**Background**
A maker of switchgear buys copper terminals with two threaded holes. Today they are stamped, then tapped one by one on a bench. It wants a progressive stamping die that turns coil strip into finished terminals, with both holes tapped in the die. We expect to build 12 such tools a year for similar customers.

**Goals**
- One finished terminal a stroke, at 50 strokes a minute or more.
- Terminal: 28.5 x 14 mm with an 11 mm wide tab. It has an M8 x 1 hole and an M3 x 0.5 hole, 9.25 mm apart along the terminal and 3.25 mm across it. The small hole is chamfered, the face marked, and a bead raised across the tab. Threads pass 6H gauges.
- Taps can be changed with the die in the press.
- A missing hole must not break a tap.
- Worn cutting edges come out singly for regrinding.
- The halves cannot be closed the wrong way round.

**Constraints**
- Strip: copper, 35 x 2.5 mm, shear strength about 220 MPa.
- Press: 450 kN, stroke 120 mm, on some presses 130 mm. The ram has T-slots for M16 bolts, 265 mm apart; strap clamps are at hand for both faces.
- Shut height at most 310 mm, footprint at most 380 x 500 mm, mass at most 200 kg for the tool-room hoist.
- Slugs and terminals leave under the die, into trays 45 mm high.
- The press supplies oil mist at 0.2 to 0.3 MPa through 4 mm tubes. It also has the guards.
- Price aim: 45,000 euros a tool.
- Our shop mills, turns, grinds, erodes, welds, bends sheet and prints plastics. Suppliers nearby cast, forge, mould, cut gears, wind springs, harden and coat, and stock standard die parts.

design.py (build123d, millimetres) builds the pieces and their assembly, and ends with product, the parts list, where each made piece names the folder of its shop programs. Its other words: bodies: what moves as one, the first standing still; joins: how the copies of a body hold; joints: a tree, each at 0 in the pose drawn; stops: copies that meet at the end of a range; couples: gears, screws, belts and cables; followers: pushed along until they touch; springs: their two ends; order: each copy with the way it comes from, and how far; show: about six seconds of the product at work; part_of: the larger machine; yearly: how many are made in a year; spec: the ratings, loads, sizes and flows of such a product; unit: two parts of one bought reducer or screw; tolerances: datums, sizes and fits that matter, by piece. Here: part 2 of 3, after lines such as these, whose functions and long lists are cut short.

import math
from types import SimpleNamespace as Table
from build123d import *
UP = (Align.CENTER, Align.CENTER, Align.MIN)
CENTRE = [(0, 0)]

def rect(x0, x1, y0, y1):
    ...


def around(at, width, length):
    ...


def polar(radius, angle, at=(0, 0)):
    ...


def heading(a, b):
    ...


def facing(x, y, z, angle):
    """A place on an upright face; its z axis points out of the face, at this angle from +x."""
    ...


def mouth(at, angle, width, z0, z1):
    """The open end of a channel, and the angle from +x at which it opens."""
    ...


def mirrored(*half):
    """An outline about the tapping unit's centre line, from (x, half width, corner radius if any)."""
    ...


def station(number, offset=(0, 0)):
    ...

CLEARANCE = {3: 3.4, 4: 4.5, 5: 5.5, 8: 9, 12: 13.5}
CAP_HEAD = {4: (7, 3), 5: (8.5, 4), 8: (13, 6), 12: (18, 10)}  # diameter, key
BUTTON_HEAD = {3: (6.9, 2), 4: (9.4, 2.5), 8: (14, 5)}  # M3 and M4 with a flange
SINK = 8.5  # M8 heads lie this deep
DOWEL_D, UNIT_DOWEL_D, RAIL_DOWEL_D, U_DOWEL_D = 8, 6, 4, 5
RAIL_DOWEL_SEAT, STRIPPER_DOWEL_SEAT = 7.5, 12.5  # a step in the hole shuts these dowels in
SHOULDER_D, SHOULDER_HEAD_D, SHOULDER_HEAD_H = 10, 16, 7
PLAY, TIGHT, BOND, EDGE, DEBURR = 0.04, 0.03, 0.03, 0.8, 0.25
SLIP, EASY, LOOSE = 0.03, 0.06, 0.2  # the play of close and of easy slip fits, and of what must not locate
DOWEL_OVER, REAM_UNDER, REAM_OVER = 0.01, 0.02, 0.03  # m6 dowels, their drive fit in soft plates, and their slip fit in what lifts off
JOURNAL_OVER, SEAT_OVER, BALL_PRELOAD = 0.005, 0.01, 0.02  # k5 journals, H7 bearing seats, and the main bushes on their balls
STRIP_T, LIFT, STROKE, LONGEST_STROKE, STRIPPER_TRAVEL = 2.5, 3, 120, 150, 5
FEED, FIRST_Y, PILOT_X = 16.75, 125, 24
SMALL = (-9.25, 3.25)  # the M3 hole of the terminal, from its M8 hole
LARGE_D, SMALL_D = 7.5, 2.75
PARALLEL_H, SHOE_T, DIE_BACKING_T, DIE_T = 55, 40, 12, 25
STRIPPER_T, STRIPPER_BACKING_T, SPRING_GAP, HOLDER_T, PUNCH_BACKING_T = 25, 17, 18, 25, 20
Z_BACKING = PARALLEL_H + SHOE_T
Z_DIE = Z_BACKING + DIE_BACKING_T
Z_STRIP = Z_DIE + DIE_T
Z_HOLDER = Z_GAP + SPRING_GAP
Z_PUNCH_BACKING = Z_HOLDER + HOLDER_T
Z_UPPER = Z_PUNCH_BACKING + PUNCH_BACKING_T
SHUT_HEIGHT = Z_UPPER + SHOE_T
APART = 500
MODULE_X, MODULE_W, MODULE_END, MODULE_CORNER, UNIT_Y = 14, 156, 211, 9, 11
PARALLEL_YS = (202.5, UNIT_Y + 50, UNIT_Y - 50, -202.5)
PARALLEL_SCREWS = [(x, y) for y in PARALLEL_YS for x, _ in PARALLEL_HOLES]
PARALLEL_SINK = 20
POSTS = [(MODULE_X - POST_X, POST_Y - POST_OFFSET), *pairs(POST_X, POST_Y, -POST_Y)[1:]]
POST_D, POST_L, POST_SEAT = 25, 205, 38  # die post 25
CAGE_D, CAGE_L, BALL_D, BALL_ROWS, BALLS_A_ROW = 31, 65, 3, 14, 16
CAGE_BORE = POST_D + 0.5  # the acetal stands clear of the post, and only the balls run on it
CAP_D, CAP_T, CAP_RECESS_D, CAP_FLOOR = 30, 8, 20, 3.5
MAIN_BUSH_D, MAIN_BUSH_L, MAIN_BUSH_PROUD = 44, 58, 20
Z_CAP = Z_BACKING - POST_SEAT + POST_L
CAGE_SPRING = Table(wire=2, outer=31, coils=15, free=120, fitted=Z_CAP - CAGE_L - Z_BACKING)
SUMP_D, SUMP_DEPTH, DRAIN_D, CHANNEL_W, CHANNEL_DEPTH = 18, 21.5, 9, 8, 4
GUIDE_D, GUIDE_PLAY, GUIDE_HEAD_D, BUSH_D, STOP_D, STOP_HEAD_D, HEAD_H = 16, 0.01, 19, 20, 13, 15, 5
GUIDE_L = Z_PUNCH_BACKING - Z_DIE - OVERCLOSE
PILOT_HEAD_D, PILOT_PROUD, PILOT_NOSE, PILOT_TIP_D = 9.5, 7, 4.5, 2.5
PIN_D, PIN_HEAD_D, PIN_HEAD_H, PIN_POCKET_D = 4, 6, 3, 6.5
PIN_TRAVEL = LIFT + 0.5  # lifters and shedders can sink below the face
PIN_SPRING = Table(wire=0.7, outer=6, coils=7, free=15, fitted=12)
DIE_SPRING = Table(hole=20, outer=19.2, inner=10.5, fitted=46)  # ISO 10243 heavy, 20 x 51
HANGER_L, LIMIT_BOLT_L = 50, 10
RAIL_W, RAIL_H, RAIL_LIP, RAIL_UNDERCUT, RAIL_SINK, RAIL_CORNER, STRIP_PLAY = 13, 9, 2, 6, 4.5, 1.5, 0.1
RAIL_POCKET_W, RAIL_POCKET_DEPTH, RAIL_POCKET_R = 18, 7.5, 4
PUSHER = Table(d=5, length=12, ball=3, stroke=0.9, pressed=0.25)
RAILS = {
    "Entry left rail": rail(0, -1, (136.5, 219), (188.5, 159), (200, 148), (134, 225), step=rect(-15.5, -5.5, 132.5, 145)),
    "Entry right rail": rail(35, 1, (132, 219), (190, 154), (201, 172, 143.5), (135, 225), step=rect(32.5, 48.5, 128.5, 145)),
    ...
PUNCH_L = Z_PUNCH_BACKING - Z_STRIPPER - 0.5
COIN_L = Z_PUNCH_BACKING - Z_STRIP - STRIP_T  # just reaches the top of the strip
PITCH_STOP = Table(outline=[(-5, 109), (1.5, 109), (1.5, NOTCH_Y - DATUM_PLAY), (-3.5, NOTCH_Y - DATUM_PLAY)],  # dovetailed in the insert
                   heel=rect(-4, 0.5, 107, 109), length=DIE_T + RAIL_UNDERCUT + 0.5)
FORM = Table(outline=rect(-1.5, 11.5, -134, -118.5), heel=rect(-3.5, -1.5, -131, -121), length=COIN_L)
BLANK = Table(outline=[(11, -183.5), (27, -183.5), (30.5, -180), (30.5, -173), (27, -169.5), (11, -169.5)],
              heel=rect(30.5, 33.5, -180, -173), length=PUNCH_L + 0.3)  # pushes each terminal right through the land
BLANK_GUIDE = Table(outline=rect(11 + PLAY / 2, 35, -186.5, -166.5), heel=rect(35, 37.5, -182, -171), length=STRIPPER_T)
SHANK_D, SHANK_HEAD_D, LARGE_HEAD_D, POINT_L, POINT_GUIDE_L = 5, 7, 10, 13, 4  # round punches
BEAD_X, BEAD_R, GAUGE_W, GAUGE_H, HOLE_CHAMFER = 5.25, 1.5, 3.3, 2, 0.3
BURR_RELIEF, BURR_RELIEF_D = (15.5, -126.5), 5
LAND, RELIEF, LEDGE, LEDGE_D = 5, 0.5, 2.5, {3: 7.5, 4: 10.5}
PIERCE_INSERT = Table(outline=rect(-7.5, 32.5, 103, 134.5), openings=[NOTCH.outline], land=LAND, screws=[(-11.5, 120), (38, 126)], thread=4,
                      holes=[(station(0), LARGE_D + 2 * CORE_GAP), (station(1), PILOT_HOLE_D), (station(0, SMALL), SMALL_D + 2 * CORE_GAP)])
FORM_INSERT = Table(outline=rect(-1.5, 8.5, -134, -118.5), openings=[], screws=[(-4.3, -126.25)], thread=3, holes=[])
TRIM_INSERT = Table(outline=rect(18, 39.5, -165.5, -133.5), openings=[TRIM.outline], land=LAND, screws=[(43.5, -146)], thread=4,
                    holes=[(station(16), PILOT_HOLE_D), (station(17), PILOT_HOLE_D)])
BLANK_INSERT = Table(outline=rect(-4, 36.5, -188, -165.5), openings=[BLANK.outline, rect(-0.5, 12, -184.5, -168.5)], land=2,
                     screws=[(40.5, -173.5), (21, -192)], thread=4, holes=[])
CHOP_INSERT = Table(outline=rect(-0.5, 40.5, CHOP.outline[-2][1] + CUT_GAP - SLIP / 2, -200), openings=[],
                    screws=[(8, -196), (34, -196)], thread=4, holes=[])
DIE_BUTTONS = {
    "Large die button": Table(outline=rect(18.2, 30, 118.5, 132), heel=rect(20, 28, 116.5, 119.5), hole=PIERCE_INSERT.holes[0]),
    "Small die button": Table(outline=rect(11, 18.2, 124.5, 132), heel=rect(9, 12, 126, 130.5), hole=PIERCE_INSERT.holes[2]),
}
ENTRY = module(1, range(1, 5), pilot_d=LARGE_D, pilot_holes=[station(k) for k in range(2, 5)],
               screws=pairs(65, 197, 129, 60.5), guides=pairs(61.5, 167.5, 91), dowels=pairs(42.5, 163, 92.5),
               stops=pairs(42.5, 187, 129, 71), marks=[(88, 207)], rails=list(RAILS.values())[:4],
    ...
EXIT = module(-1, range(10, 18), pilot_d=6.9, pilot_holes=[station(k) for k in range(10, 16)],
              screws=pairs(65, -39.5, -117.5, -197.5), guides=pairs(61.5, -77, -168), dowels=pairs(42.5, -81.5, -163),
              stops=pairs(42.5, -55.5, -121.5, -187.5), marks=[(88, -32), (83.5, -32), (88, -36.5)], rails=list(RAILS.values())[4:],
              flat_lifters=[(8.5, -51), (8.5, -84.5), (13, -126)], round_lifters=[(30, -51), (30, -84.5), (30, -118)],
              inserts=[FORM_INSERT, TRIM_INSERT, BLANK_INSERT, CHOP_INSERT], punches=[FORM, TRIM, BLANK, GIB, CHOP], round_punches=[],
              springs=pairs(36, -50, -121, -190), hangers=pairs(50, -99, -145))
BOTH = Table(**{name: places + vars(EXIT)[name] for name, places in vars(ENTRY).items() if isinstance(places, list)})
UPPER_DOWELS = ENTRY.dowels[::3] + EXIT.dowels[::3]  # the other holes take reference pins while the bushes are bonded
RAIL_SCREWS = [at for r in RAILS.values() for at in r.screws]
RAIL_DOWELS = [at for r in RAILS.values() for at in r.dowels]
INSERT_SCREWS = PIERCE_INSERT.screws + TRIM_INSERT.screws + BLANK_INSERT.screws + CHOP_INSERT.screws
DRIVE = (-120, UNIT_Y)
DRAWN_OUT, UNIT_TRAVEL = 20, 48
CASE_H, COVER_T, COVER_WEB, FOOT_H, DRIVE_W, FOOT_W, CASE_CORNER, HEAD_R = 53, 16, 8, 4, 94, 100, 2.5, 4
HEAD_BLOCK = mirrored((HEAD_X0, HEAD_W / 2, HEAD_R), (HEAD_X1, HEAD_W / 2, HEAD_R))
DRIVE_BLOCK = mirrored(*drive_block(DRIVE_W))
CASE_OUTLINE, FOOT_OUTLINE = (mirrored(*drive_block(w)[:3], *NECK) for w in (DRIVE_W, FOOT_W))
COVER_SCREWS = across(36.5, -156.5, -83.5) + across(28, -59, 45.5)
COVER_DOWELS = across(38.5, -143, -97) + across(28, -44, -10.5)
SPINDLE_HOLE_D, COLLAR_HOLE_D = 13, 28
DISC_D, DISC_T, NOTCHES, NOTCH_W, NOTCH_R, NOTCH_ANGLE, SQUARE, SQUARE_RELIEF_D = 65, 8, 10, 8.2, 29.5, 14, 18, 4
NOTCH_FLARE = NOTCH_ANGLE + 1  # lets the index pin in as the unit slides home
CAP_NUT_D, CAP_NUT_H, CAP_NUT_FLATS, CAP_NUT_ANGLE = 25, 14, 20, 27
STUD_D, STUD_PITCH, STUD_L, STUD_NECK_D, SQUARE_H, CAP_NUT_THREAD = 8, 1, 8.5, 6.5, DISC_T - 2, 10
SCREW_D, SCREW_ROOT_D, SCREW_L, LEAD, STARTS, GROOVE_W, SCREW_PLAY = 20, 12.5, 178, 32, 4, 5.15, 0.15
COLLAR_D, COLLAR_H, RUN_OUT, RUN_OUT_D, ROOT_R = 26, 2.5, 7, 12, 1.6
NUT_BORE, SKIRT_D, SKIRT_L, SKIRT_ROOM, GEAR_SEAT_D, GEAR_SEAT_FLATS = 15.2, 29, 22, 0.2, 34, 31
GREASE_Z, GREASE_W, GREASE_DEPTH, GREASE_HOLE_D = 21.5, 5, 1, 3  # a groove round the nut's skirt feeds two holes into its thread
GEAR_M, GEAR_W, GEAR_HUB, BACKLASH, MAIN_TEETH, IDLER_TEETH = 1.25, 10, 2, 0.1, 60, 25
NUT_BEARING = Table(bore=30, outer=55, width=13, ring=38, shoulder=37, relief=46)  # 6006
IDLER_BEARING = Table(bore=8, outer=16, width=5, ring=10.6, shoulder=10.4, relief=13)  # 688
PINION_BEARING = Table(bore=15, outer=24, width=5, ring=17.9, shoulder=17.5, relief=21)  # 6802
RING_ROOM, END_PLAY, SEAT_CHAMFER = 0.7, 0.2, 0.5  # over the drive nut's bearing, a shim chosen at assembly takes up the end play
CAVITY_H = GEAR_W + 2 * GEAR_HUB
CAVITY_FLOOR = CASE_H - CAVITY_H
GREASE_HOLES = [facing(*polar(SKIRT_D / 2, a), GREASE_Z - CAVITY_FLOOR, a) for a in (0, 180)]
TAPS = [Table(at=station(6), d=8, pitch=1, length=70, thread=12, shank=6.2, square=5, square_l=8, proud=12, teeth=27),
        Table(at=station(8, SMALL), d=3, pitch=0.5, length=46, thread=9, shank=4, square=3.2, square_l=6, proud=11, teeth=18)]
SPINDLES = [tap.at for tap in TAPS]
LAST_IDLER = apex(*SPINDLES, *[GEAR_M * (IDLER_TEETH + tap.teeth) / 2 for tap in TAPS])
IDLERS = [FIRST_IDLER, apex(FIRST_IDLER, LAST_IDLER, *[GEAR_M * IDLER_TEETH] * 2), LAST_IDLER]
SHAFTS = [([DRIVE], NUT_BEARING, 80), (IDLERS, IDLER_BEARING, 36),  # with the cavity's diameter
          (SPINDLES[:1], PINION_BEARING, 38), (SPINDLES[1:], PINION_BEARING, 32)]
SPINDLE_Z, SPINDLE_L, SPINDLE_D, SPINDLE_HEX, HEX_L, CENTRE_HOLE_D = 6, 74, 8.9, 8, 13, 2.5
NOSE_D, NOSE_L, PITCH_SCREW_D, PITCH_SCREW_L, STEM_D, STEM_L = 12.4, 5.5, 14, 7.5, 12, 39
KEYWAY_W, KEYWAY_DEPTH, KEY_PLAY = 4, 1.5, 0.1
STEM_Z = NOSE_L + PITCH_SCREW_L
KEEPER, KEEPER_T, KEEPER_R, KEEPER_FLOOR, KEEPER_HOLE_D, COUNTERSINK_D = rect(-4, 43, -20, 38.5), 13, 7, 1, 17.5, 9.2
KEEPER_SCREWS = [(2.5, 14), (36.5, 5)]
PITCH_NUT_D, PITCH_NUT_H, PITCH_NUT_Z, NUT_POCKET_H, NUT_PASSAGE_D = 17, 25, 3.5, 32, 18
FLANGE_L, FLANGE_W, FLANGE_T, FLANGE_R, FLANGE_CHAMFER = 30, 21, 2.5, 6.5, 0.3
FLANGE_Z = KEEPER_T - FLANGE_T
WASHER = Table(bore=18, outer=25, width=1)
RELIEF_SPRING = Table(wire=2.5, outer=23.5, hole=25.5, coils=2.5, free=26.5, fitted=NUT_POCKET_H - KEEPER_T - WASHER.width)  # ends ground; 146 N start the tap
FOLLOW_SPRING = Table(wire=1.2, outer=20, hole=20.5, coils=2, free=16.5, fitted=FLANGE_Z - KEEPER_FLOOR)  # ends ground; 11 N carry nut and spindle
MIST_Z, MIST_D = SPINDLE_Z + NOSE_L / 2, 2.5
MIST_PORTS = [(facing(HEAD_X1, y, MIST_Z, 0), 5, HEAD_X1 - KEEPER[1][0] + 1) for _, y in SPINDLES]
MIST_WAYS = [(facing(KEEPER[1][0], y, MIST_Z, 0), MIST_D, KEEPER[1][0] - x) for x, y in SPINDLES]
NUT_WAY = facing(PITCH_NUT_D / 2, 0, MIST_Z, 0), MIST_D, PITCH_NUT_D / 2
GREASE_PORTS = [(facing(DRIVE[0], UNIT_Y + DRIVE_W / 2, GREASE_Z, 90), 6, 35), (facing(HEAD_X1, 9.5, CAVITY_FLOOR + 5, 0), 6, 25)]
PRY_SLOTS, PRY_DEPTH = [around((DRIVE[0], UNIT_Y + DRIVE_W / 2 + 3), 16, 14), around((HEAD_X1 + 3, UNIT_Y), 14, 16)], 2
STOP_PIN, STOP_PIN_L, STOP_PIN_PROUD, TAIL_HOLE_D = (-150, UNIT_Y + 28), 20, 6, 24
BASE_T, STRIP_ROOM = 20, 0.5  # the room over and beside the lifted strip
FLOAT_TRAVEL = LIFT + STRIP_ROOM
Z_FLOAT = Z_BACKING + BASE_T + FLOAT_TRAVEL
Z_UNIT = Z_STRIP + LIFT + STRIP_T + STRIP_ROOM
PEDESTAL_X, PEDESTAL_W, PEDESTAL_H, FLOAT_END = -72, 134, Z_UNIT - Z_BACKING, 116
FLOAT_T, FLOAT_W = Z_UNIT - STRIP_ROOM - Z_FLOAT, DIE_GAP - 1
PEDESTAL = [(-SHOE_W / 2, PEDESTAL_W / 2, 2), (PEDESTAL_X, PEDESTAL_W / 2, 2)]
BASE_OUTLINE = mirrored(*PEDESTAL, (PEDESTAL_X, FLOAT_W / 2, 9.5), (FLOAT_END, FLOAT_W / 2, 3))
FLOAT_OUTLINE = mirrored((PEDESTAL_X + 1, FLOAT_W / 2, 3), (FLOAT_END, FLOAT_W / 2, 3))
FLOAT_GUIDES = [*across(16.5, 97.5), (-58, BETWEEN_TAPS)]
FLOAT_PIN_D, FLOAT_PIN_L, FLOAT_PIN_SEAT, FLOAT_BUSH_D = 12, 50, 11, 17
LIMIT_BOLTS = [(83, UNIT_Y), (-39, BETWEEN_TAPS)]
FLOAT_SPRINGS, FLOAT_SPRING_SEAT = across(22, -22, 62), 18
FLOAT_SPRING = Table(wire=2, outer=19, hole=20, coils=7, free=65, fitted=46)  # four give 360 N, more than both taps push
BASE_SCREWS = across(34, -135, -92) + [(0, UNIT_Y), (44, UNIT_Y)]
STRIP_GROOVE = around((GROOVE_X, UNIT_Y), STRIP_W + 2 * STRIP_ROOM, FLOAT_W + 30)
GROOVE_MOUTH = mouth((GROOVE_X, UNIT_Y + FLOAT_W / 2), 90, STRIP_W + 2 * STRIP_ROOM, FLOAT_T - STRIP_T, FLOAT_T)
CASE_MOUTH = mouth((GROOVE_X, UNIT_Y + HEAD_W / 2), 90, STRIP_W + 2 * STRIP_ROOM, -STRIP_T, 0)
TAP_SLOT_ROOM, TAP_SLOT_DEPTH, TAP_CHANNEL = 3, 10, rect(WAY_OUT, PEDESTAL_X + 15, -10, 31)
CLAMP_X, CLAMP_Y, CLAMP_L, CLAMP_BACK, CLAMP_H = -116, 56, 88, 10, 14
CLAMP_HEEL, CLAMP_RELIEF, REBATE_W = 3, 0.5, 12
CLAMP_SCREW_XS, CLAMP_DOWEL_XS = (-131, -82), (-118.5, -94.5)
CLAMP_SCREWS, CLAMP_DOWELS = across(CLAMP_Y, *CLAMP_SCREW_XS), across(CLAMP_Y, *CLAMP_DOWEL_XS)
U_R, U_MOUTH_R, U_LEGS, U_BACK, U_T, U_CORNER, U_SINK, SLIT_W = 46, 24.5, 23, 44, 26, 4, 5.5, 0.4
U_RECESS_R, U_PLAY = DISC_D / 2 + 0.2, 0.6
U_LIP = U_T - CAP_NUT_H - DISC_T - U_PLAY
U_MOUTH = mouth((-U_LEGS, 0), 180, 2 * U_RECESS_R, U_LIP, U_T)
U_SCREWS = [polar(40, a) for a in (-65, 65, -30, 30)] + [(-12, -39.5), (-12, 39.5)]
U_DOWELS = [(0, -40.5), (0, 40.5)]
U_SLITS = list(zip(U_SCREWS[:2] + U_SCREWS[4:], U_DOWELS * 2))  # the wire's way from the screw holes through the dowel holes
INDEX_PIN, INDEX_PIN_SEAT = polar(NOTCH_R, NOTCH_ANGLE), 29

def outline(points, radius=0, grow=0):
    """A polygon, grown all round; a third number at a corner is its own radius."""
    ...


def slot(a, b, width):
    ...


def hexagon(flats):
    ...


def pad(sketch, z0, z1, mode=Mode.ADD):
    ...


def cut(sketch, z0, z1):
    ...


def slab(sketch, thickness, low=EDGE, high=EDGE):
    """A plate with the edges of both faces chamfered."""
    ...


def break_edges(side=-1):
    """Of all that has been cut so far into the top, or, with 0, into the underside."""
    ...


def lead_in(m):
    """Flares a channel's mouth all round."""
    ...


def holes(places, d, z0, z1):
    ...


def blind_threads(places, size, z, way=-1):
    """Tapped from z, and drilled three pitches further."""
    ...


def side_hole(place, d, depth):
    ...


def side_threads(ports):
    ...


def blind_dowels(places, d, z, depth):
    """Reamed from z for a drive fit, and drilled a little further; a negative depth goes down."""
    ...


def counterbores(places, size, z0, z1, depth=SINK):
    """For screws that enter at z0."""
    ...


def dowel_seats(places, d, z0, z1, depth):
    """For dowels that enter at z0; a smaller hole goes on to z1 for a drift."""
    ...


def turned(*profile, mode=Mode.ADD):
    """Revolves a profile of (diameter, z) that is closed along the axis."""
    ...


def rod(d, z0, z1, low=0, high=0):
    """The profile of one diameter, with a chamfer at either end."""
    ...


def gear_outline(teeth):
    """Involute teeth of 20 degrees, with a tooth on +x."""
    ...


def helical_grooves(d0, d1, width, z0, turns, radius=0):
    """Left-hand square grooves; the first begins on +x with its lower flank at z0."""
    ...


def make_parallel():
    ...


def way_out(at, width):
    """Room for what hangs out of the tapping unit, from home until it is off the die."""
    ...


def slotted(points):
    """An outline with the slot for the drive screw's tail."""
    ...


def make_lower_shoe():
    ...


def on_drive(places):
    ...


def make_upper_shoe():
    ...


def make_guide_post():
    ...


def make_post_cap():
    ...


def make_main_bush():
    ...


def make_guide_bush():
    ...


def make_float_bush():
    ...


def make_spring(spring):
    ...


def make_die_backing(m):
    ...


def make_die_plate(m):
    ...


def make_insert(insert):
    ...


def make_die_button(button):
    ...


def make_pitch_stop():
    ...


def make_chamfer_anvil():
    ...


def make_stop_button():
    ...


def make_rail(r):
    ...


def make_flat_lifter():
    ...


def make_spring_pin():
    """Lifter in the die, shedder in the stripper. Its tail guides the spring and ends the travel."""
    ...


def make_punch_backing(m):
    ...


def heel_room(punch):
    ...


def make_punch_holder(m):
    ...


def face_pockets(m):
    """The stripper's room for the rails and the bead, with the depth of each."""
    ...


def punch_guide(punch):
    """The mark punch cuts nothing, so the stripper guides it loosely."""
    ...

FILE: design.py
def make_stripper(m):
    top = STRIPPER_T
    with BuildPart() as plate:
        pad(outline(m.upper), 0, top)
        chamfer(plate.edges().group_by(Axis.Z)[-1], EDGE)
        counterbores(m.screws, 8, 0, top)
        holes(m.dowels[1:3], DOWEL_D, 0, top)
        dowel_seats(m.dowels[::3], DOWEL_D, top, 0, STRIPPER_DOWEL_SEAT)
        holes(m.guides, BUSH_D, 0, top)
        for pocket, depth in face_pockets(m):
            cut(pocket, 0, depth)
        chamfer(plate.edges().group_by(Axis.Z)[0], DEBURR)  # no more, as the face's edge presses the floating plate down
        holes(m.pilots, m.pilot_d, 0, top)
        holes(m.pilots, PILOT_HEAD_D + 0.5, top - HEAD_H, top)
        holes(m.shedders, PIN_D, 0, top)
        for punch in m.punches:
            cut(punch_guide(punch), 0, top)
        if m is ENTRY:
            cut(outline(PITCH_STOP.outline, grow=RELIEF), 0, top)
            holes([station(0)], LARGE_D + PLAY, 0, top)
            holes([station(0, SMALL)], SMALL_D + PLAY, 0, top)
            holes([station(0, SMALL)], SHANK_D + 0.5, POINT_GUIDE_L, top)
            holes([station(2, SMALL)], SHANK_D + PLAY, 0, top)
        else:
            cut(punch_guide(BLANK_GUIDE), 0, top)
            cut(heel_room(BLANK_GUIDE), top - HEAD_H, top)
            holes([BURR_RELIEF], BURR_RELIEF_D, 0, RAIL_POCKET_DEPTH)
    return plate.part


def make_shaped_punch(punch):
    """Hangs from z = 0 by its heel."""
    with BuildPart() as steel:
        pad(outline(punch.outline), -punch.length, 0)
        pad(outline(punch.heel), -HEAD_H, 0)
        if punch is FORM:
            with Locations((BEAD_X, station(15)[1], -COIN_L - STRIP_T)):
                Cylinder(BEAD_R + STRIP_T, FEED, rotation=(90, 0, 0), mode=Mode.SUBTRACT)
        if punch is BLANK:
            holes([station(18)], EXIT.pilot_d, -punch.length, 0)
            holes([station(18)], PILOT_HEAD_D + 0.5, -HEAD_H, 0)
        if punch is BLANK_GUIDE:
            cut(punch_guide(BLANK), -punch.length, 0)
    return steel.part


def make_large_punch():
    with BuildPart() as punch:
        turned(*rod(LARGE_D, -PUNCH_L, -HEAD_H), *rod(LARGE_HEAD_D, -HEAD_H, 0))
    return punch.part


def make_small_punch():
    with BuildPart() as punch:
        shoulder = POINT_L - PUNCH_L
        turned(*rod(SMALL_D, -PUNCH_L, shoulder), *rod(SHANK_D, shoulder + 4, -HEAD_H), *rod(SHANK_HEAD_D, -HEAD_H, 0))
    return punch.part


def make_chamfer_punch():
    with BuildPart() as punch:
        cone = (SHANK_D - SMALL_D) / 2 - HOLE_CHAMFER + 1
        turned(*rod(SHANK_D, -COIN_L - 1, -HEAD_H, low=cone), *rod(SHANK_HEAD_D, -HEAD_H, 0))
    return punch.part


def make_guide_pin():
    with BuildPart() as pin:
        turned((GUIDE_D - 2.5, -GUIDE_L), *rod(GUIDE_D - GUIDE_PLAY, 4 - GUIDE_L, -HOLDER_T),
               *rod(GUIDE_D + TIGHT, -HOLDER_T, -HEAD_H), *rod(GUIDE_HEAD_D, -HEAD_H, 0))
    return pin.part


def pilot_nose(d, tip):
    """A bullet nose from z = tip up to the full diameter."""
    rise = (d - PILOT_TIP_D) / 2
    with BuildSketch(Plane.XZ, mode=Mode.PRIVATE) as section:
        with BuildLine():
            Polyline((d / 2, tip + PILOT_NOSE), (0, tip + PILOT_NOSE), (0, tip), (PILOT_TIP_D / 2, tip))
            RadiusArc((PILOT_TIP_D / 2, tip), (d / 2, tip + PILOT_NOSE), -(rise ** 2 + PILOT_NOSE ** 2) / 2 / rise)
        make_face()
    revolve(section.sketch, Axis.Z)


def make_pilot(m, length=STRIPPER_T):
    """Hangs by its head in a stripper, or in the blanking punch."""
    with BuildPart() as pilot:
        tip = -length - PILOT_PROUD
        turned(*rod(m.pilot_d - PLAY / 2, tip + PILOT_NOSE, -HEAD_H), *rod(PILOT_HEAD_D, -HEAD_H, 0))
        pilot_nose(m.pilot_d - PLAY / 2, tip)
    return pilot.part


def u_slot(radius):
    return slot((0, 0), (-2 * U_LEGS, 0), 2 * radius)


def u_outline():
    with BuildSketch(mode=Mode.PRIVATE) as sketch:
        add(u_slot(U_R))
        add(outline(rect(-U_LEGS, U_BACK, -2 * U_R, 2 * U_R)), mode=Mode.INTERSECT)
        chamfer(sketch.vertices().group_by(Axis.X)[0], U_CORNER)
        add(u_slot(U_MOUTH_R), mode=Mode.SUBTRACT)
        fillet(sketch.vertices().group_by(Axis.X)[0].sort_by(Axis.Y)[1:3], 2)
    return sketch.sketch


def make_u_plate():
    with BuildPart() as plate:
        pad(u_outline(), 0, U_T)
        cut(u_slot(U_RECESS_R), U_LIP, U_T)
        lead_in(U_MOUTH)
        holes([INDEX_PIN], DOWEL_D + 1, U_LIP, U_T)
        counterbores(U_SCREWS, 5, 0, U_T, U_SINK)
        holes(U_DOWELS, U_DOWEL_D + EASY, 0, U_T)
        for ends in U_SLITS:
            cut(slot(*ends, SLIT_W), 0, U_T)
    return plate.part


# Tapping station
def stop_slot():
    """Its end meets the unit's stop pin at home."""
    return way_out((STOP_PIN[0] - 0.25, STOP_PIN[1]), DOWEL_D + 0.5)


def make_tapping_base():
    top = PEDESTAL_H
    with BuildPart() as base:
        pad(slotted(BASE_OUTLINE), 0, BASE_T)
        pad(slotted(mirrored(*PEDESTAL)), 0, top)
        chamfer(base.edges().group_by(Axis.Z)[0], DEBURR)
        chamfer(base.edges().group_by(Axis.Z)[-1], EDGE)
        counterbores(BASE_SCREWS, 8, top, 0, top - BASE_T + SINK)
        blind_threads(CLAMP_SCREWS, 8, top)
        holes(CLAMP_DOWELS, UNIT_DOWEL_D - REAM_UNDER, 0, top)
        holes(FLOAT_GUIDES, FLOAT_PIN_D, 0, BASE_T)
        holes(FLOAT_SPRINGS, FLOAT_SPRING.hole, 0, BASE_T)
        holes(LIMIT_BOLTS, SHOULDER_D + 0.5, 0, BASE_T)
        holes(LIMIT_BOLTS, SHOULDER_HEAD_D + 1, 0, BASE_T + FLOAT_TRAVEL - LIMIT_BOLT_L)
        holes(SPINDLES, DRAIN_D, 0, BASE_T)
        cut(outline(TAP_CHANNEL), top - TAP_SLOT_DEPTH, top)
        cut(stop_slot(), top - STOP_PIN_PROUD - 1, top)
    return base.part


def tap_slot(tap):
    return slot(tap.at, (PEDESTAL_X - 5, tap.at[1]), tap.d + TAP_SLOT_ROOM)


def make_floating_plate():
    """Its top is flush with the strip's, so the strippers take both down together until the groove is level with the dies."""
    top = FLOAT_T
    with BuildPart() as plate:
        slab(outline(FLOAT_OUTLINE), top, high=DEBURR)
        holes(FLOAT_GUIDES, FLOAT_BUSH_D, 0, top)
        holes(LIMIT_BOLTS, 8, 0, top)
        holes(FLOAT_SPRINGS, FLOAT_SPRING.hole, 0, FLOAT_SPRING.fitted - FLOAT_SPRING_SEAT - BASE_T - FLOAT_TRAVEL)
        cut(outline(STRIP_GROOVE), top - STRIP_T, top)
        lead_in(GROOVE_MOUTH)
        for tap in TAPS:
            cut(tap_slot(tap), top - TAP_SLOT_DEPTH, top)
            holes([tap.at], tap.d + 1, 0, top)  # drains oil and fines
    return plate.part


def make_float_pin():
    """Pressed in the base; its foot slips into the shoe, and locates the base there."""
    with BuildPart() as pin:
        seat = FLOAT_PIN_SEAT + BASE_T
        turned(*rod(FLOAT_PIN_D - SLIP, 0, FLOAT_PIN_SEAT, low=0.5), *rod(FLOAT_PIN_D + TIGHT, FLOAT_PIN_SEAT, seat),
               *rod(FLOAT_PIN_D - PLAY, seat, FLOAT_PIN_L, high=0.8))
        blind_threads(CENTRE, 4, FLOAT_PIN_L)  # for a puller
    return pin.part


def clamp_band(side, inner, outer, length):
    return rect(CLAMP_X - length / 2, CLAMP_X + length / 2, *sorted((UNIT_Y + side * inner, UNIT_Y + side * outer)))


def clamp_outline(side):
    return outline(clamp_band(side, DRIVE_W / 2 + 0.3, CLAMP_Y + CLAMP_BACK, CLAMP_L), 2)


def clamp_mouth(side):
    return mouth((CLAMP_X - CLAMP_L / 2, UNIT_Y + side * (FOOT_W + PLAY - REBATE_W) / 2), 180, REBATE_W, 0, FOOT_H - TIGHT)


def clamp_rebate(side):
    return outline(around((CLAMP_X, clamp_mouth(side).at[1]), CLAMP_L + 24, REBATE_W))


def clamp_relief(side):
    return outline(clamp_band(side, FOOT_W / 2 - 6, CLAMP_Y + CLAMP_BACK - CLAMP_HEEL, CLAMP_L + 24))


def make_side_clamp(side):
    """A strap that bridges from its heel to the gear case's foot, so that half the screws' force squeezes the foot."""
    with BuildPart() as clamp:
        y = UNIT_Y + side * CLAMP_Y
        pad(clamp_outline(side), 0, CLAMP_H)
        cut(clamp_rebate(side), 0, FOOT_H - TIGHT)
        lead_in(clamp_mouth(side))
        cut(clamp_relief(side), 0, CLAMP_RELIEF)
        counterbores([(x, y) for x in CLAMP_SCREW_XS], 8, CLAMP_H, 0)
        holes([(x, y) for x in CLAMP_DOWEL_XS], UNIT_DOWEL_D + REAM_OVER, 0, CLAMP_H)
    return clamp.part


def gear_cavity():
    with BuildSketch(mode=Mode.PRIVATE) as sketch:
        for places, _, d in SHAFTS:
            with Locations(*places):
                Circle(d / 2)
        add(outline([LAST_IDLER, *SPINDLES[::-1]]))
    return sketch.sketch


def nut_pocket(at, grow=0):
    return outline(around(at, FLANGE_L, FLANGE_W), FLANGE_R, grow)


def make_gear_case():
    with BuildPart() as case:
        pad(outline(FOOT_OUTLINE), 0, FOOT_H)
        pad(outline(CASE_OUTLINE), FOOT_H, CASE_H)
        cut(gear_cavity(), CAVITY_FLOOR, CASE_H)
        for places, bearing, _ in SHAFTS:
            holes(places, bearing.outer + SEAT_OVER, CAVITY_FLOOR - bearing.width, CAVITY_FLOOR)
            holes(places, bearing.relief, CAVITY_FLOOR - bearing.width - RING_ROOM, CAVITY_FLOOR)
        holes([DRIVE], SKIRT_D + SKIRT_ROOM, CAVITY_FLOOR - NUT_BEARING.width - SKIRT_L - 1, CAVITY_FLOOR)
        holes([DRIVE], TAIL_HOLE_D, 0, CAVITY_FLOOR)
        holes(SPINDLES, NUT_PASSAGE_D, 0, CAVITY_FLOOR)
        holes(SPINDLES, RELIEF_SPRING.hole, 0, NUT_POCKET_H)
        for at in SPINDLES:
            cut(nut_pocket(at), 0, NUT_POCKET_H)
        cut(outline(KEEPER, KEEPER_R), 0, KEEPER_T)
        lead_in(CASE_MOUTH)
        for pry in PRY_SLOTS:
            cut(outline(pry, 3.5), CASE_H - PRY_DEPTH, CASE_H)
        side_threads(MIST_PORTS + GREASE_PORTS)
        blind_threads(KEEPER_SCREWS, 4, KEEPER_T, 1)
        blind_threads(COVER_SCREWS, 8, CASE_H)
        blind_dowels(COVER_DOWELS, UNIT_DOWEL_D, CASE_H, -16)
        blind_dowels([STOP_PIN], DOWEL_D, 0, STOP_PIN_L - STOP_PIN_PROUD + 1)
    return case.part


def make_gear_cover():
    with BuildPart() as cover:
        pad(outline(CASE_OUTLINE), 0, COVER_WEB)
        pad(outline(DRIVE_BLOCK), COVER_WEB, COVER_T)
        pad(outline(HEAD_BLOCK), COVER_WEB, COVER_T)
        chamfer(cover.edges().group_by(Axis.Z)[-1], EDGE)
        for places, bearing, _ in SHAFTS:
            holes(places, bearing.outer + SEAT_OVER, 0, bearing.width + END_PLAY)
            holes(places, bearing.relief, 0, bearing.width + RING_ROOM)
        chamfer([seat.edge() for seat in cover.faces().sort_by(Axis.Z)[0].inner_wires()], SEAT_CHAMFER)
        holes([DRIVE], COLLAR_HOLE_D, 0, COVER_T)
        holes(SPINDLES, SPINDLE_HOLE_D, 0, COVER_T)
        counterbores(COVER_SCREWS, 8, COVER_T, 0)
        holes(COVER_DOWELS, UNIT_DOWEL_D + REAM_OVER, 0, COVER_T)
        break_edges()
    return cover.part


def make_drive_screw():
    """z = 0 is the shoulder under the disc."""
    neck = -COLLAR_H - RUN_OUT
    with BuildPart() as screw:
        turned(*rod(SCREW_D, -SCREW_L, neck))
        helical_grooves(SCREW_ROOT_D, SCREW_D + 5, GROOVE_W, -SCREW_L - GROOVE_W - 1, math.ceil(SCREW_L / LEAD), ROOT_R)
        turned(*rod(RUN_OUT_D, neck, -COLLAR_H), *rod(COLLAR_D, -COLLAR_H, 0), *rod(STUD_NECK_D, 0, DISC_T),
               *rod(STUD_D, DISC_T, DISC_T + STUD_L, high=0.6))
        pad(outline(around((0, 0), SQUARE - PLAY, SQUARE - PLAY), 1), 0, SQUARE_H)
    return screw.part


def disc_outline():
    point = NOTCH_R - NOTCH_W / 2 / math.sin(math.radians(NOTCH_FLARE)), 0
    notch = outline([(*point, NOTCH_W / 2), polar(NOTCH_R, -NOTCH_FLARE, point), polar(NOTCH_R, NOTCH_FLARE, point)])
    with BuildSketch(mode=Mode.PRIVATE) as sketch:
        Circle(DISC_D / 2)
        with PolarLocations(0, NOTCHES, NOTCH_ANGLE):
            add(notch, mode=Mode.SUBTRACT)
    return sketch.sketch


def make_notched_disc():
    with BuildPart() as disc:
        pad(disc_outline(), 0, DISC_T)
        cut(outline(around((0, 0), SQUARE, SQUARE)), 0, DISC_T)
        holes(around((0, 0), SQUARE, SQUARE), SQUARE_RELIEF_D, 0, DISC_T)
    return disc.part


def make_cap_nut():
    with BuildPart() as nut:
        turned(*rod(CAP_NUT_D, 0, CAP_NUT_H, high=1))
        pad(outline(around((0, 0), CAP_NUT_D + 2, CAP_NUT_FLATS)), 0, CAP_NUT_H, Mode.INTERSECT)
        holes(CENTRE, STUD_D, 0, CAP_NUT_THREAD)
        holes(CENTRE, STUD_D - STUD_PITCH, 0, CAP_NUT_THREAD + 2 * STUD_PITCH)
    return nut.part


def nut_groove():
    """Width of the drive nut's grooves, and a height under the nut at which one takes the screw's land on +x."""
    first_land, pitch = CAVITY_H + COVER_T - SCREW_L - 1, LEAD / STARTS
    return pitch - GROOVE_W + SCREW_PLAY, (first_land - SCREW_PLAY / 2) % pitch - 6 * pitch


def nut_profile(b=NUT_BEARING):
    journal = b.bore + JOURNAL_OVER
    return (rod(SKIRT_D, -b.width - SKIRT_L, -b.width, low=0.5) + rod(journal, 0.5 - b.width, 0) + rod(b.shoulder, 0, GEAR_HUB)
            + rod(GEAR_SEAT_D + TIGHT, GEAR_HUB, CAVITY_H, high=0.5) + rod(journal, CAVITY_H, CAVITY_H + b.width, high=0.5))


def squared(d, flats):
    """A circle with four flats."""
    with BuildSketch(mode=Mode.PRIVATE) as sketch:
        Circle(d / 2)
        Rectangle(flats, flats, mode=Mode.INTERSECT)
    return sketch.sketch


def nut_flats():
    return squared(NUT_BEARING.shoulder, GEAR_SEAT_FLATS + TIGHT)


def make_drive_nut():
    """z = 0 is the floor of the gear cavity, as for all gears. Four flats drive the main gear, which is pressed on them."""
    (width, z0), low, high = nut_groove(), -NUT_BEARING.width - SKIRT_L, CAVITY_H + NUT_BEARING.width
    with BuildPart() as nut:
        turned(*nut_profile())
        with BuildSketch(Plane.XY.offset(GEAR_HUB)):
            Circle(GEAR_SEAT_D)
            add(nut_flats(), mode=Mode.SUBTRACT)
        extrude(amount=CAVITY_H, mode=Mode.SUBTRACT)
        revolve(Plane.XZ * outline(around((SKIRT_D / 2, GREASE_Z - CAVITY_FLOOR), 2 * GREASE_DEPTH, GREASE_W)), Axis.Z, mode=Mode.SUBTRACT)
        holes(CENTRE, NUT_BORE, low, high)
        helical_grooves(NUT_BORE - 2, SCREW_D + SCREW_PLAY, width, z0, 3)
        for place in GREASE_HOLES:
            side_hole(place, GREASE_HOLE_D, SKIRT_D / 3)
    return nut.part


def make_main_gear():
    with BuildPart() as gear:
        pad(gear_outline(MAIN_TEETH), GEAR_HUB, GEAR_HUB + GEAR_W)
        turned(*rod(NUT_BEARING.shoulder, GEAR_HUB, CAVITY_H))
        cut(squared(GEAR_SEAT_D, GEAR_SEAT_FLATS), 0, CAVITY_H)
    return gear.part


def gear_shaft(teeth, b):
    with BuildPart() as gear:
        turned(*rod(b.bore + JOURNAL_OVER, -b.width, 0, low=0.4), *rod(b.shoulder, 0, CAVITY_H),
               *rod(b.bore + JOURNAL_OVER, CAVITY_H, CAVITY_H + b.width, high=0.4))
        pad(gear_outline(teeth), GEAR_HUB, GEAR_HUB + GEAR_W)
    return gear.part


def make_idler():
    return gear_shaft(IDLER_TEETH, IDLER_BEARING)


def keyed_bore(tap):
    """Two keys in one with the gear, set so that the spindle's set screw faces its port."""
    with BuildSketch(mode=Mode.PRIVATE) as sketch:
        Circle(STEM_D / 2)
        with PolarLocations(STEM_D / 2, 2, 90 - pinion_angle(tap)):
            Rectangle(2 * (KEYWAY_DEPTH - KEY_PLAY), KEYWAY_W - KEY_PLAY, mode=Mode.SUBTRACT)
    return sketch.sketch


def make_spindle_gear(tap):
    with BuildPart() as gear:
        add(gear_shaft(tap.teeth, PINION_BEARING))
        cut(keyed_bore(tap), -PINION_BEARING.width, CAVITY_H + PINION_BEARING.width)
    return gear.part


def keyway(side):
    floor = Plane((0, side * (STEM_D / 2 - KEYWAY_DEPTH), STEM_Z), x_dir=(0, 0, 1), z_dir=(0, side, 0))
    return floor * slot((KEYWAY_W / 2 + 0.5, 0), (STEM_L + 1, 0), KEYWAY_W)


def square_socket(tap):
    return squared(tap.shank, 1.05 * tap.square)


def spindle_profile():
    return (rod(NOSE_D, 0, NOSE_L, low=0.3) + rod(PITCH_SCREW_D, NOSE_L, STEM_Z, 0.6, 0.6)
            + rod(STEM_D - PLAY, STEM_Z, STEM_Z + STEM_L, high=0.6) + rod(SPINDLE_D, STEM_Z + STEM_L, SPINDLE_L, high=0.6))


def make_spindle(tap):
    """Tap holder, pitch screw and sliding stem in one. By its hexagon it is wound out through the keeper, to change the tap."""
    socket = tap.length - tap.proud
    with BuildPart() as spindle:
        turned(*spindle_profile())
        with BuildSketch(Plane.XY.offset(SPINDLE_L - HEX_L)):
            Circle(SPINDLE_D)
            add(hexagon(SPINDLE_HEX - PLAY), mode=Mode.SUBTRACT)
        extrude(amount=HEX_L, mode=Mode.SUBTRACT)
        for side in (-1, 1):
            extrude(keyway(side), KEYWAY_W, mode=Mode.SUBTRACT)
        holes(CENTRE, tap.shank, 0, socket - tap.square_l + 1)
        cut(square_socket(tap), 0, socket)
        turned((0, SPINDLE_L - CENTRE_HOLE_D * math.sqrt(3) / 2), (CENTRE_HOLE_D, SPINDLE_L), mode=Mode.SUBTRACT)
        side_hole(facing(NOSE_D / 2, 0, NOSE_L / 2, 0), 3, NOSE_D / 2)  # M3 set screw
    return spindle.part


def make_pitch_nut():
    """Its flange can't turn. It sinks with the strip, and rises against the relief spring if the tap finds no hole."""
    with BuildPart() as nut:
        pad(nut_pocket((0, 0), -PLAY), FLANGE_Z, KEEPER_T)
        chamfer(nut.edges().filter_by(Plane.XY), FLANGE_CHAMFER)
        turned(*rod(PITCH_NUT_D, PITCH_NUT_Z, PITCH_NUT_Z + PITCH_NUT_H))
        holes(CENTRE, PITCH_SCREW_D, PITCH_NUT_Z, PITCH_NUT_Z + PITCH_NUT_H)
        side_hole(*NUT_WAY)
    return nut.part


def make_keeper_plate():
    with BuildPart() as plate:
        pad(outline(KEEPER, KEEPER_R, -PLAY), 0, KEEPER_T)
        holes(SPINDLES, KEEPER_HOLE_D, 0, KEEPER_T)
        holes(SPINDLES, FOLLOW_SPRING.hole, KEEPER_FLOOR, KEEPER_T)
        for at, way in zip(SPINDLES, MIST_WAYS):
            cut(nut_pocket(at), FLANGE_Z - FLOAT_TRAVEL, KEEPER_T)
            side_hole(*way)
        with Locations(*[Pos(*at) * Rot(180, 0, 0) for at in KEEPER_SCREWS]):
            CounterSinkHole(CLEARANCE[4] / 2, COUNTERSINK_D / 2, counter_sink_angle=90)
    return plate.part


# Bought parts
def make_cap_screw(size, length):
    head, key = CAP_HEAD[size]
    with BuildPart() as screw:
        turned(*rod(size, -length, 0), *rod(head, 0, size, high=size / 10))
        cut(hexagon(key), 0.45 * size, size)
    return screw.part


def make_button_screw(size, length):
    head, key = BUTTON_HEAD[size]
    with BuildPart() as screw:
        turned(*rod(size, -length, 0), *rod(head, 0, 0.55 * size))
        fillet(screw.edges().sort_by(Axis.Z)[-1], 0.45 * size)
        cut(hexagon(key), 0.15 * size, size)
    return screw.part


def make_keeper_screw():
    with BuildPart() as screw:
        turned((4, -20), (4, -2.48), (8.96, 0))
        cut(hexagon(2.5), -1.8, 0)
    return screw.part


def make_set_screw():
    with BuildPart() as screw:
        turned(*rod(3, -3, 0, low=0.35))
        cut(hexagon(1.5), -1.2, 0)
    return screw.part


def make_shoulder_screw(length):
    top = length + SHOULDER_HEAD_H
    with BuildPart() as screw:
        turned(*rod(8, -13, -2.8, low=0.75), *rod(6.25, -2.8, 0), *rod(SHOULDER_D, 0, length), *rod(SHOULDER_HEAD_D, length, top, high=0.6))
        cut(hexagon(5), top - 4.2, top)
    return screw.part


def make_dowel(d, length):
    with BuildPart() as pin:
        turned(*rod(d + DOWEL_OVER, 0, length, d / 12, d / 12))
    return pin.part


def make_die_spring():
    with BuildPart() as spring:
        Cylinder(DIE_SPRING.outer / 2, DIE_SPRING.fitted, align=UP)
        holes(CENTRE, DIE_SPRING.inner, 0, DIE_SPRING.fitted)
    return spring.part


def make_ball_cage():
    with BuildPart() as cage:
        Cylinder(CAGE_D / 2 - 0.5, CAGE_L, align=UP)
        holes(CENTRE, CAGE_BORE, 0, CAGE_L)
        rows = [Pos(0, 0, CAGE_L * (k + 1) / (BALL_ROWS + 1)) * Rot(0, 0, 180 / BALLS_A_ROW) for k in range(BALL_ROWS)]
        with Locations(*rows), PolarLocations((CAGE_D - BALL_D) / 2, BALLS_A_ROW):
            Sphere((BALL_D - PLAY) / 2, rotation=(0, 0, 90))
    return cage.part

def make_ring(b, inner):
    with BuildPart() as ring:
        Cylinder((b.ring if inner else b.outer) / 2, b.width, align=UP)
        holes(CENTRE, b.bore if inner else b.ring + 0.1, 0, b.width)
        with Locations((0, 0, b.width / 2)):
            Torus(b.ring / 2, b.width / 8 + (0 if inner else PLAY), mode=Mode.ADD if inner else Mode.SUBTRACT)
    return ring.part


def make_shim(bore, outer, width):
    with BuildPart() as shim:
        Cylinder(outer / 2 - 0.05, width, align=UP)
        holes(CENTRE, bore, 0, width)
    return shim.part


def make_tap(tap):
    """z = 0 is its tip."""
    with BuildPart() as tool:
        turned((tap.d - 1.5 * tap.pitch, 0), *rod(tap.d, 2 * tap.pitch, tap.thread - 1), *rod(tap.shank - PLAY / 2, tap.thread, tap.length - tap.square_l))
        pad(squared(tap.shank - PLAY / 2, tap.square), tap.length - tap.square_l, tap.length)
    return tool.part


def make_nipple():
    with BuildPart() as nipple:
        turned(*rod(6, -5.5, 3, low=0.6), *rod(4.9, 4.4, 5.8), *rod(6.5, 6.8, 7.9), (3.2, 10.5))
        pad(hexagon(7), 0, 3)
        holes(CENTRE, 2.5, -5.5, 3)
    return nipple.part


def make_fitting():
    with BuildPart() as fitting:
        turned(*rod(5, -4, 0, low=0.5), *rod(9.8, 0, 14.5, high=0.6), *rod(5.9, 14.5, 15.6), *rod(8, 15.6, 16.7, high=0.3))
        pad(hexagon(10), 0, 4)
        holes(CENTRE, MIST_D, -4, 1.7)
        holes(CENTRE, 4.2, 1.7, 16.7)
    return fitting.part


def make_pusher():
    """z = 0 is the face that the ball stands out of."""
    with BuildPart() as body:
        turned(*rod(PUSHER.d, -PUSHER.length, 0, 0.4, 0.4))
        holes(CENTRE, PUSHER.ball - 0.08, -1, 0)
        holes(CENTRE, PUSHER.ball + 0.1, -7.4, -0.18)
        cut(outline(around((0, 0), 2 * PUSHER.d, 0.8)), -PUSHER.length, 0.9 - PUSHER.length)
    return body.part


def make_pusher_ball():
    with BuildPart() as ball:
        with Locations((0, 0, PUSHER.stroke - PUSHER.ball / 2)):
            Sphere(PUSHER.ball / 2)
    return ball.part


# Placing
OPEN = Pos(APART, 0, SHUT_HEIGHT) * Rot(0, 180, 0)
UNIT = Pos(-DRAWN_OUT, 0, Z_UNIT)
OVER = Rot(180, 0, 0)


def level(z):
    return Pos(0, 0, z)


def spread(piece, places, z, frame=Location(), turn=Location()):
    return [frame * Pos(x, y, z) * turn * piece for x, y in places]


def meshed(driver, driver_teeth, angle, at, teeth):
    """The angle at which a gear meshes with its driver."""
    line = heading(driver, at)
    return line + 180 + (180 + (line - angle) * driver_teeth) / teeth


IDLER_ANGLES = [meshed(DRIVE, MAIN_TEETH, 0, IDLERS[0], IDLER_TEETH)]
for before, after in zip(IDLERS, IDLERS[1:]):
    IDLER_ANGLES.append(meshed(before, IDLER_TEETH, IDLER_ANGLES[-1], after, IDLER_TEETH))
ON_SPINDLES = [UNIT * Pos(*at) for at in SPINDLES]
ON_DRIVE = UNIT * Pos(*DRIVE)
ON_PUSHERS = [level(Z_STRIP) * place * level(PUSHER.stroke - PUSHER.pressed - RAIL_W) * OVER for r in RAILS.values() for place in r.pushers]


def pinion_angle(tap):
    return meshed(LAST_IDLER, IDLER_TEETH, IDLER_ANGLES[-1], tap.at, tap.teeth) % (360 / tap.teeth)


def rings(b, places, inner):
    """The lower and the upper bearing of each shaft."""
    ring = make_ring(b, inner)
    return [UNIT * Pos(x, y, z) * ring for x, y in places for z in (CAVITY_FLOOR - b.width, CASE_H)]


if __name__ == "__main__":
    guide_bush, float_bush, spring_pin, pin_spring = make_guide_bush(), make_float_bush(), make_spring_pin(), make_spring(PIN_SPRING)
    hung, unit_top = OPEN * level(Z_PUNCH_BACKING), CASE_H + COVER_T
    assembly = Compound(children=[
        level(PARALLEL_H) * make_lower_shoe(),  # Lower shoe-1
        *spread(make_parallel(), [(0, y) for y in PARALLEL_YS], 0),  # Parallel
        *spread(make_cap_screw(12, 50), PARALLEL_SCREWS, PARALLEL_SINK, turn=OVER),  # Parallel screw
        *spread(make_guide_post(), POSTS, Z_BACKING - POST_SEAT),  # Guide post
        *spread(make_spring(CAGE_SPRING), POSTS, Z_BACKING),  # Cage spring
        *spread(make_ball_cage(), POSTS, Z_CAP - CAGE_L),  # Ball cage
        *spread(make_post_cap(), POSTS, Z_CAP),  # Post cap
        *spread(make_button_screw(8, 16), POSTS, Z_CAP + CAP_FLOOR),  # Cap screw
        level(Z_BACKING) * make_die_backing(ENTRY),  # Entry die backing-1
        level(Z_BACKING) * make_die_backing(EXIT),  # Exit die backing-1
        level(Z_DIE) * make_die_plate(ENTRY),  # Entry die plate-1
        level(Z_DIE) * make_die_plate(EXIT),  # Exit die plate-1
        *spread(make_cap_screw(8, 40), BOTH.screws, Z_STRIP - SINK),  # Die screw
        *spread(make_dowel(DOWEL_D, 40), BOTH.dowels, Z_BACKING - 12),  # Die dowel
        *spread(guide_bush, BOTH.guides, Z_DIE),  # Die bush
        *spread(make_stop_button(), BOTH.stops, Z_DIE),  # Stop button
        level(Z_DIE) * make_insert(PIERCE_INSERT),  # Pierce insert-1
        level(Z_DIE) * make_insert(FORM_INSERT),  # Form insert-1
        level(Z_DIE) * make_insert(TRIM_INSERT),  # Trim insert-1
        level(Z_DIE) * make_insert(BLANK_INSERT),  # Blank insert-1
        level(Z_DIE) * make_insert(CHOP_INSERT),  # Chop insert-1
        level(Z_DIE) * make_die_button(DIE_BUTTONS["Large die button"]),  # Large die button-1
        level(Z_DIE) * make_die_button(DIE_BUTTONS["Small die button"]),  # Small die button-1
        level(Z_DIE) * make_pitch_stop(),  # Pitch stop-1
        Pos(*station(2, SMALL), Z_DIE) * make_chamfer_anvil(),  # Chamfer anvil-1
        *spread(make_button_screw(4, 30), INSERT_SCREWS, Z_STRIP - LEDGE),  # Insert screw
        *spread(make_button_screw(3, 30), FORM_INSERT.screws, Z_STRIP - LEDGE),  # Form insert screw
        *spread(make_flat_lifter(), BOTH.flat_lifters, Z_DIE),  # Flat lifter
        *spread(pin_spring, BOTH.flat_lifters, Z_BACKING + PIN_TRAVEL - PIN_SPRING.fitted),  # Flat lifter spring
        *spread(spring_pin, BOTH.round_lifters, Z_DIE),  # Round lifter
        *spread(pin_spring, BOTH.round_lifters, Z_DIE - PIN_HEAD_H - PIN_SPRING.fitted),  # Round lifter spring
        level(Z_STRIP) * make_rail(RAILS["Entry left rail"]),  # Entry left rail-1
        level(Z_STRIP) * make_rail(RAILS["Entry right rail"]),  # Entry right rail-1
        level(Z_STRIP) * make_rail(RAILS["Middle left rail"]),  # Middle left rail-1
        level(Z_STRIP) * make_rail(RAILS["Middle right rail"]),  # Middle right rail-1
        level(Z_STRIP) * make_rail(RAILS["Exit left rail"]),  # Exit left rail-1
        level(Z_STRIP) * make_rail(RAILS["Exit right rail"]),  # Exit right rail-1
        *spread(make_cap_screw(4, 12), RAIL_SCREWS, Z_STRIP + RAIL_H - RAIL_SINK),  # Rail screw
        *spread(make_dowel(RAIL_DOWEL_D, 32), RAIL_DOWELS, Z_DIE),  # Rail dowel
        *[place * make_pusher() for place in ON_PUSHERS],  # Side pusher
        *[place * make_pusher_ball() for place in ON_PUSHERS],  # Side pusher ball

        level(Z_BACKING) * make_tapping_base(),  # Tapping base-1
        *spread(make_cap_screw(8, 25), BASE_SCREWS, Z_BACKING + BASE_T - SINK),  # Base screw
        *spread(make_float_pin(), FLOAT_GUIDES, Z_BACKING - FLOAT_PIN_SEAT),  # Float pin
        *spread(make_spring(FLOAT_SPRING), FLOAT_SPRINGS, Z_BACKING - FLOAT_SPRING_SEAT),  # Float spring
        level(Z_FLOAT) * make_floating_plate(),  # Floating plate-1
        *spread(float_bush, FLOAT_GUIDES, Z_FLOAT),  # Float bush
        *spread(make_shoulder_screw(LIMIT_BOLT_L), LIMIT_BOLTS, Z_FLOAT, turn=OVER),  # Limit bolt
        level(Z_UNIT) * make_side_clamp(-1),  # Front clamp-1
        level(Z_UNIT) * make_side_clamp(1),  # Rear clamp-1
        *spread(make_cap_screw(8, 20), CLAMP_SCREWS, Z_UNIT + CLAMP_H - SINK),  # Clamp screw
        *spread(make_dowel(UNIT_DOWEL_D, 24), CLAMP_DOWELS, Z_UNIT - 13),  # Clamp dowel

        UNIT * make_gear_case(),  # Gear case-1
        UNIT * Pos(*STOP_PIN, -STOP_PIN_PROUD) * make_dowel(DOWEL_D, STOP_PIN_L),  # Stop pin-1
        *[UNIT * place * make_nipple() for place, _, _ in GREASE_PORTS],  # Grease nipple
        *[UNIT * place * make_fitting() for place, _, _ in MIST_PORTS],  # Mist fitting
        UNIT * level(CASE_H) * make_gear_cover(),  # Gear cover-1
        *spread(make_cap_screw(8, 25), COVER_SCREWS, unit_top - SINK, UNIT),  # Cover screw
        *spread(make_dowel(UNIT_DOWEL_D, 30), COVER_DOWELS, CASE_H - 15, UNIT),  # Cover dowel
        *rings(NUT_BEARING, [DRIVE], False),  # Nut bearing outer
        *rings(NUT_BEARING, [DRIVE], True),  # Nut bearing inner
        ON_DRIVE * level(CASE_H + NUT_BEARING.width) * make_shim(45, NUT_BEARING.outer, END_PLAY),  # Bearing shim-1
        *rings(IDLER_BEARING, IDLERS, False),  # Idler bearing outer
        *rings(IDLER_BEARING, IDLERS, True),  # Idler bearing inner
        *rings(PINION_BEARING, SPINDLES, False),  # Spindle bearing outer
        *rings(PINION_BEARING, SPINDLES, True),  # Spindle bearing inner
        ON_DRIVE * level(unit_top) * make_drive_screw(),  # Drive screw-1
        ON_DRIVE * level(unit_top) * make_notched_disc(),  # Notched disc-1
        ON_DRIVE * level(unit_top + DISC_T) * Rot(0, 0, CAP_NUT_ANGLE) * make_cap_nut(),  # Cap nut-1
        ON_DRIVE * level(CAVITY_FLOOR) * make_drive_nut(),  # Drive nut-1
        ON_DRIVE * level(CAVITY_FLOOR) * make_main_gear(),  # Main gear-1
        *[UNIT * Pos(*at, CAVITY_FLOOR) * Rot(0, 0, angle) * make_idler() for at, angle in zip(IDLERS, IDLER_ANGLES)],  # Idler
        ON_SPINDLES[0] * level(CAVITY_FLOOR) * Rot(0, 0, pinion_angle(TAPS[0])) * make_spindle_gear(TAPS[0]),  # M8 spindle gear-1
        ON_SPINDLES[1] * level(CAVITY_FLOOR) * Rot(0, 0, pinion_angle(TAPS[1])) * make_spindle_gear(TAPS[1]),  # M3 spindle gear-1
        ON_SPINDLES[0] * level(SPINDLE_Z) * make_spindle(TAPS[0]),  # M8 spindle-1
        ON_SPINDLES[1] * level(SPINDLE_Z) * make_spindle(TAPS[1]),  # M3 spindle-1
        ON_SPINDLES[0] * level(SPINDLE_Z - TAPS[0].proud) * make_tap(TAPS[0]),  # M8 tap-1
        ON_SPINDLES[1] * level(SPINDLE_Z - TAPS[1].proud) * make_tap(TAPS[1]),  # M3 tap-1
        *[place * facing(tap.shank / 2 + 3, 0, MIST_Z, 0) * make_set_screw() for place, tap in zip(ON_SPINDLES, TAPS)],  # Set screw
        ON_SPINDLES[0] * make_pitch_nut(),  # M8 pitch nut-1
        ON_SPINDLES[1] * make_pitch_nut(),  # M3 pitch nut-1
        *spread(make_shim(**vars(WASHER)), SPINDLES, KEEPER_T, UNIT),  # Relief washer
        *spread(make_spring(RELIEF_SPRING), SPINDLES, KEEPER_T + WASHER.width, UNIT),  # Relief spring
        *spread(make_spring(FOLLOW_SPRING), SPINDLES, KEEPER_FLOOR, UNIT),  # Follow spring
        UNIT * make_keeper_plate(),  # Keeper plate-1
        *spread(make_keeper_screw(), KEEPER_SCREWS, 0.12, UNIT, OVER),  # Keeper screw

        OPEN * level(Z_UPPER) * make_upper_shoe(),  # Upper shoe-1
        *spread(make_main_bush(), POSTS, Z_UPPER - MAIN_BUSH_PROUD, OPEN),  # Main bush
        OPEN * Pos(*DRIVE, Z_UPPER - U_T) * make_u_plate(),  # U plate-1
        *spread(make_cap_screw(5, 30), on_drive(U_SCREWS), Z_UPPER - U_T + U_SINK, OPEN, OVER),  # U plate screw
        *spread(make_dowel(U_DOWEL_D, 30), on_drive(U_DOWELS), Z_UPPER - 23, OPEN),  # U plate dowel
        OPEN * Pos(*DRIVE) * Pos(*INDEX_PIN, Z_UPPER + INDEX_PIN_SEAT) * OVER * make_dowel(DOWEL_D, 50),  # Index pin-1
        hung * make_punch_backing(ENTRY),  # Entry punch backing-1
        hung * make_punch_backing(EXIT),  # Exit punch backing-1
        OPEN * level(Z_HOLDER) * make_punch_holder(ENTRY),  # Entry punch holder-1
        OPEN * level(Z_HOLDER) * make_punch_holder(EXIT),  # Exit punch holder-1
        *spread(make_cap_screw(8, 70), BOTH.screws, SHUT_HEIGHT - SINK, OPEN),  # Holder screw
        *spread(make_dowel(DOWEL_D, 50), UPPER_DOWELS, Z_PUNCH_BACKING - 15, OPEN),  # Holder dowel
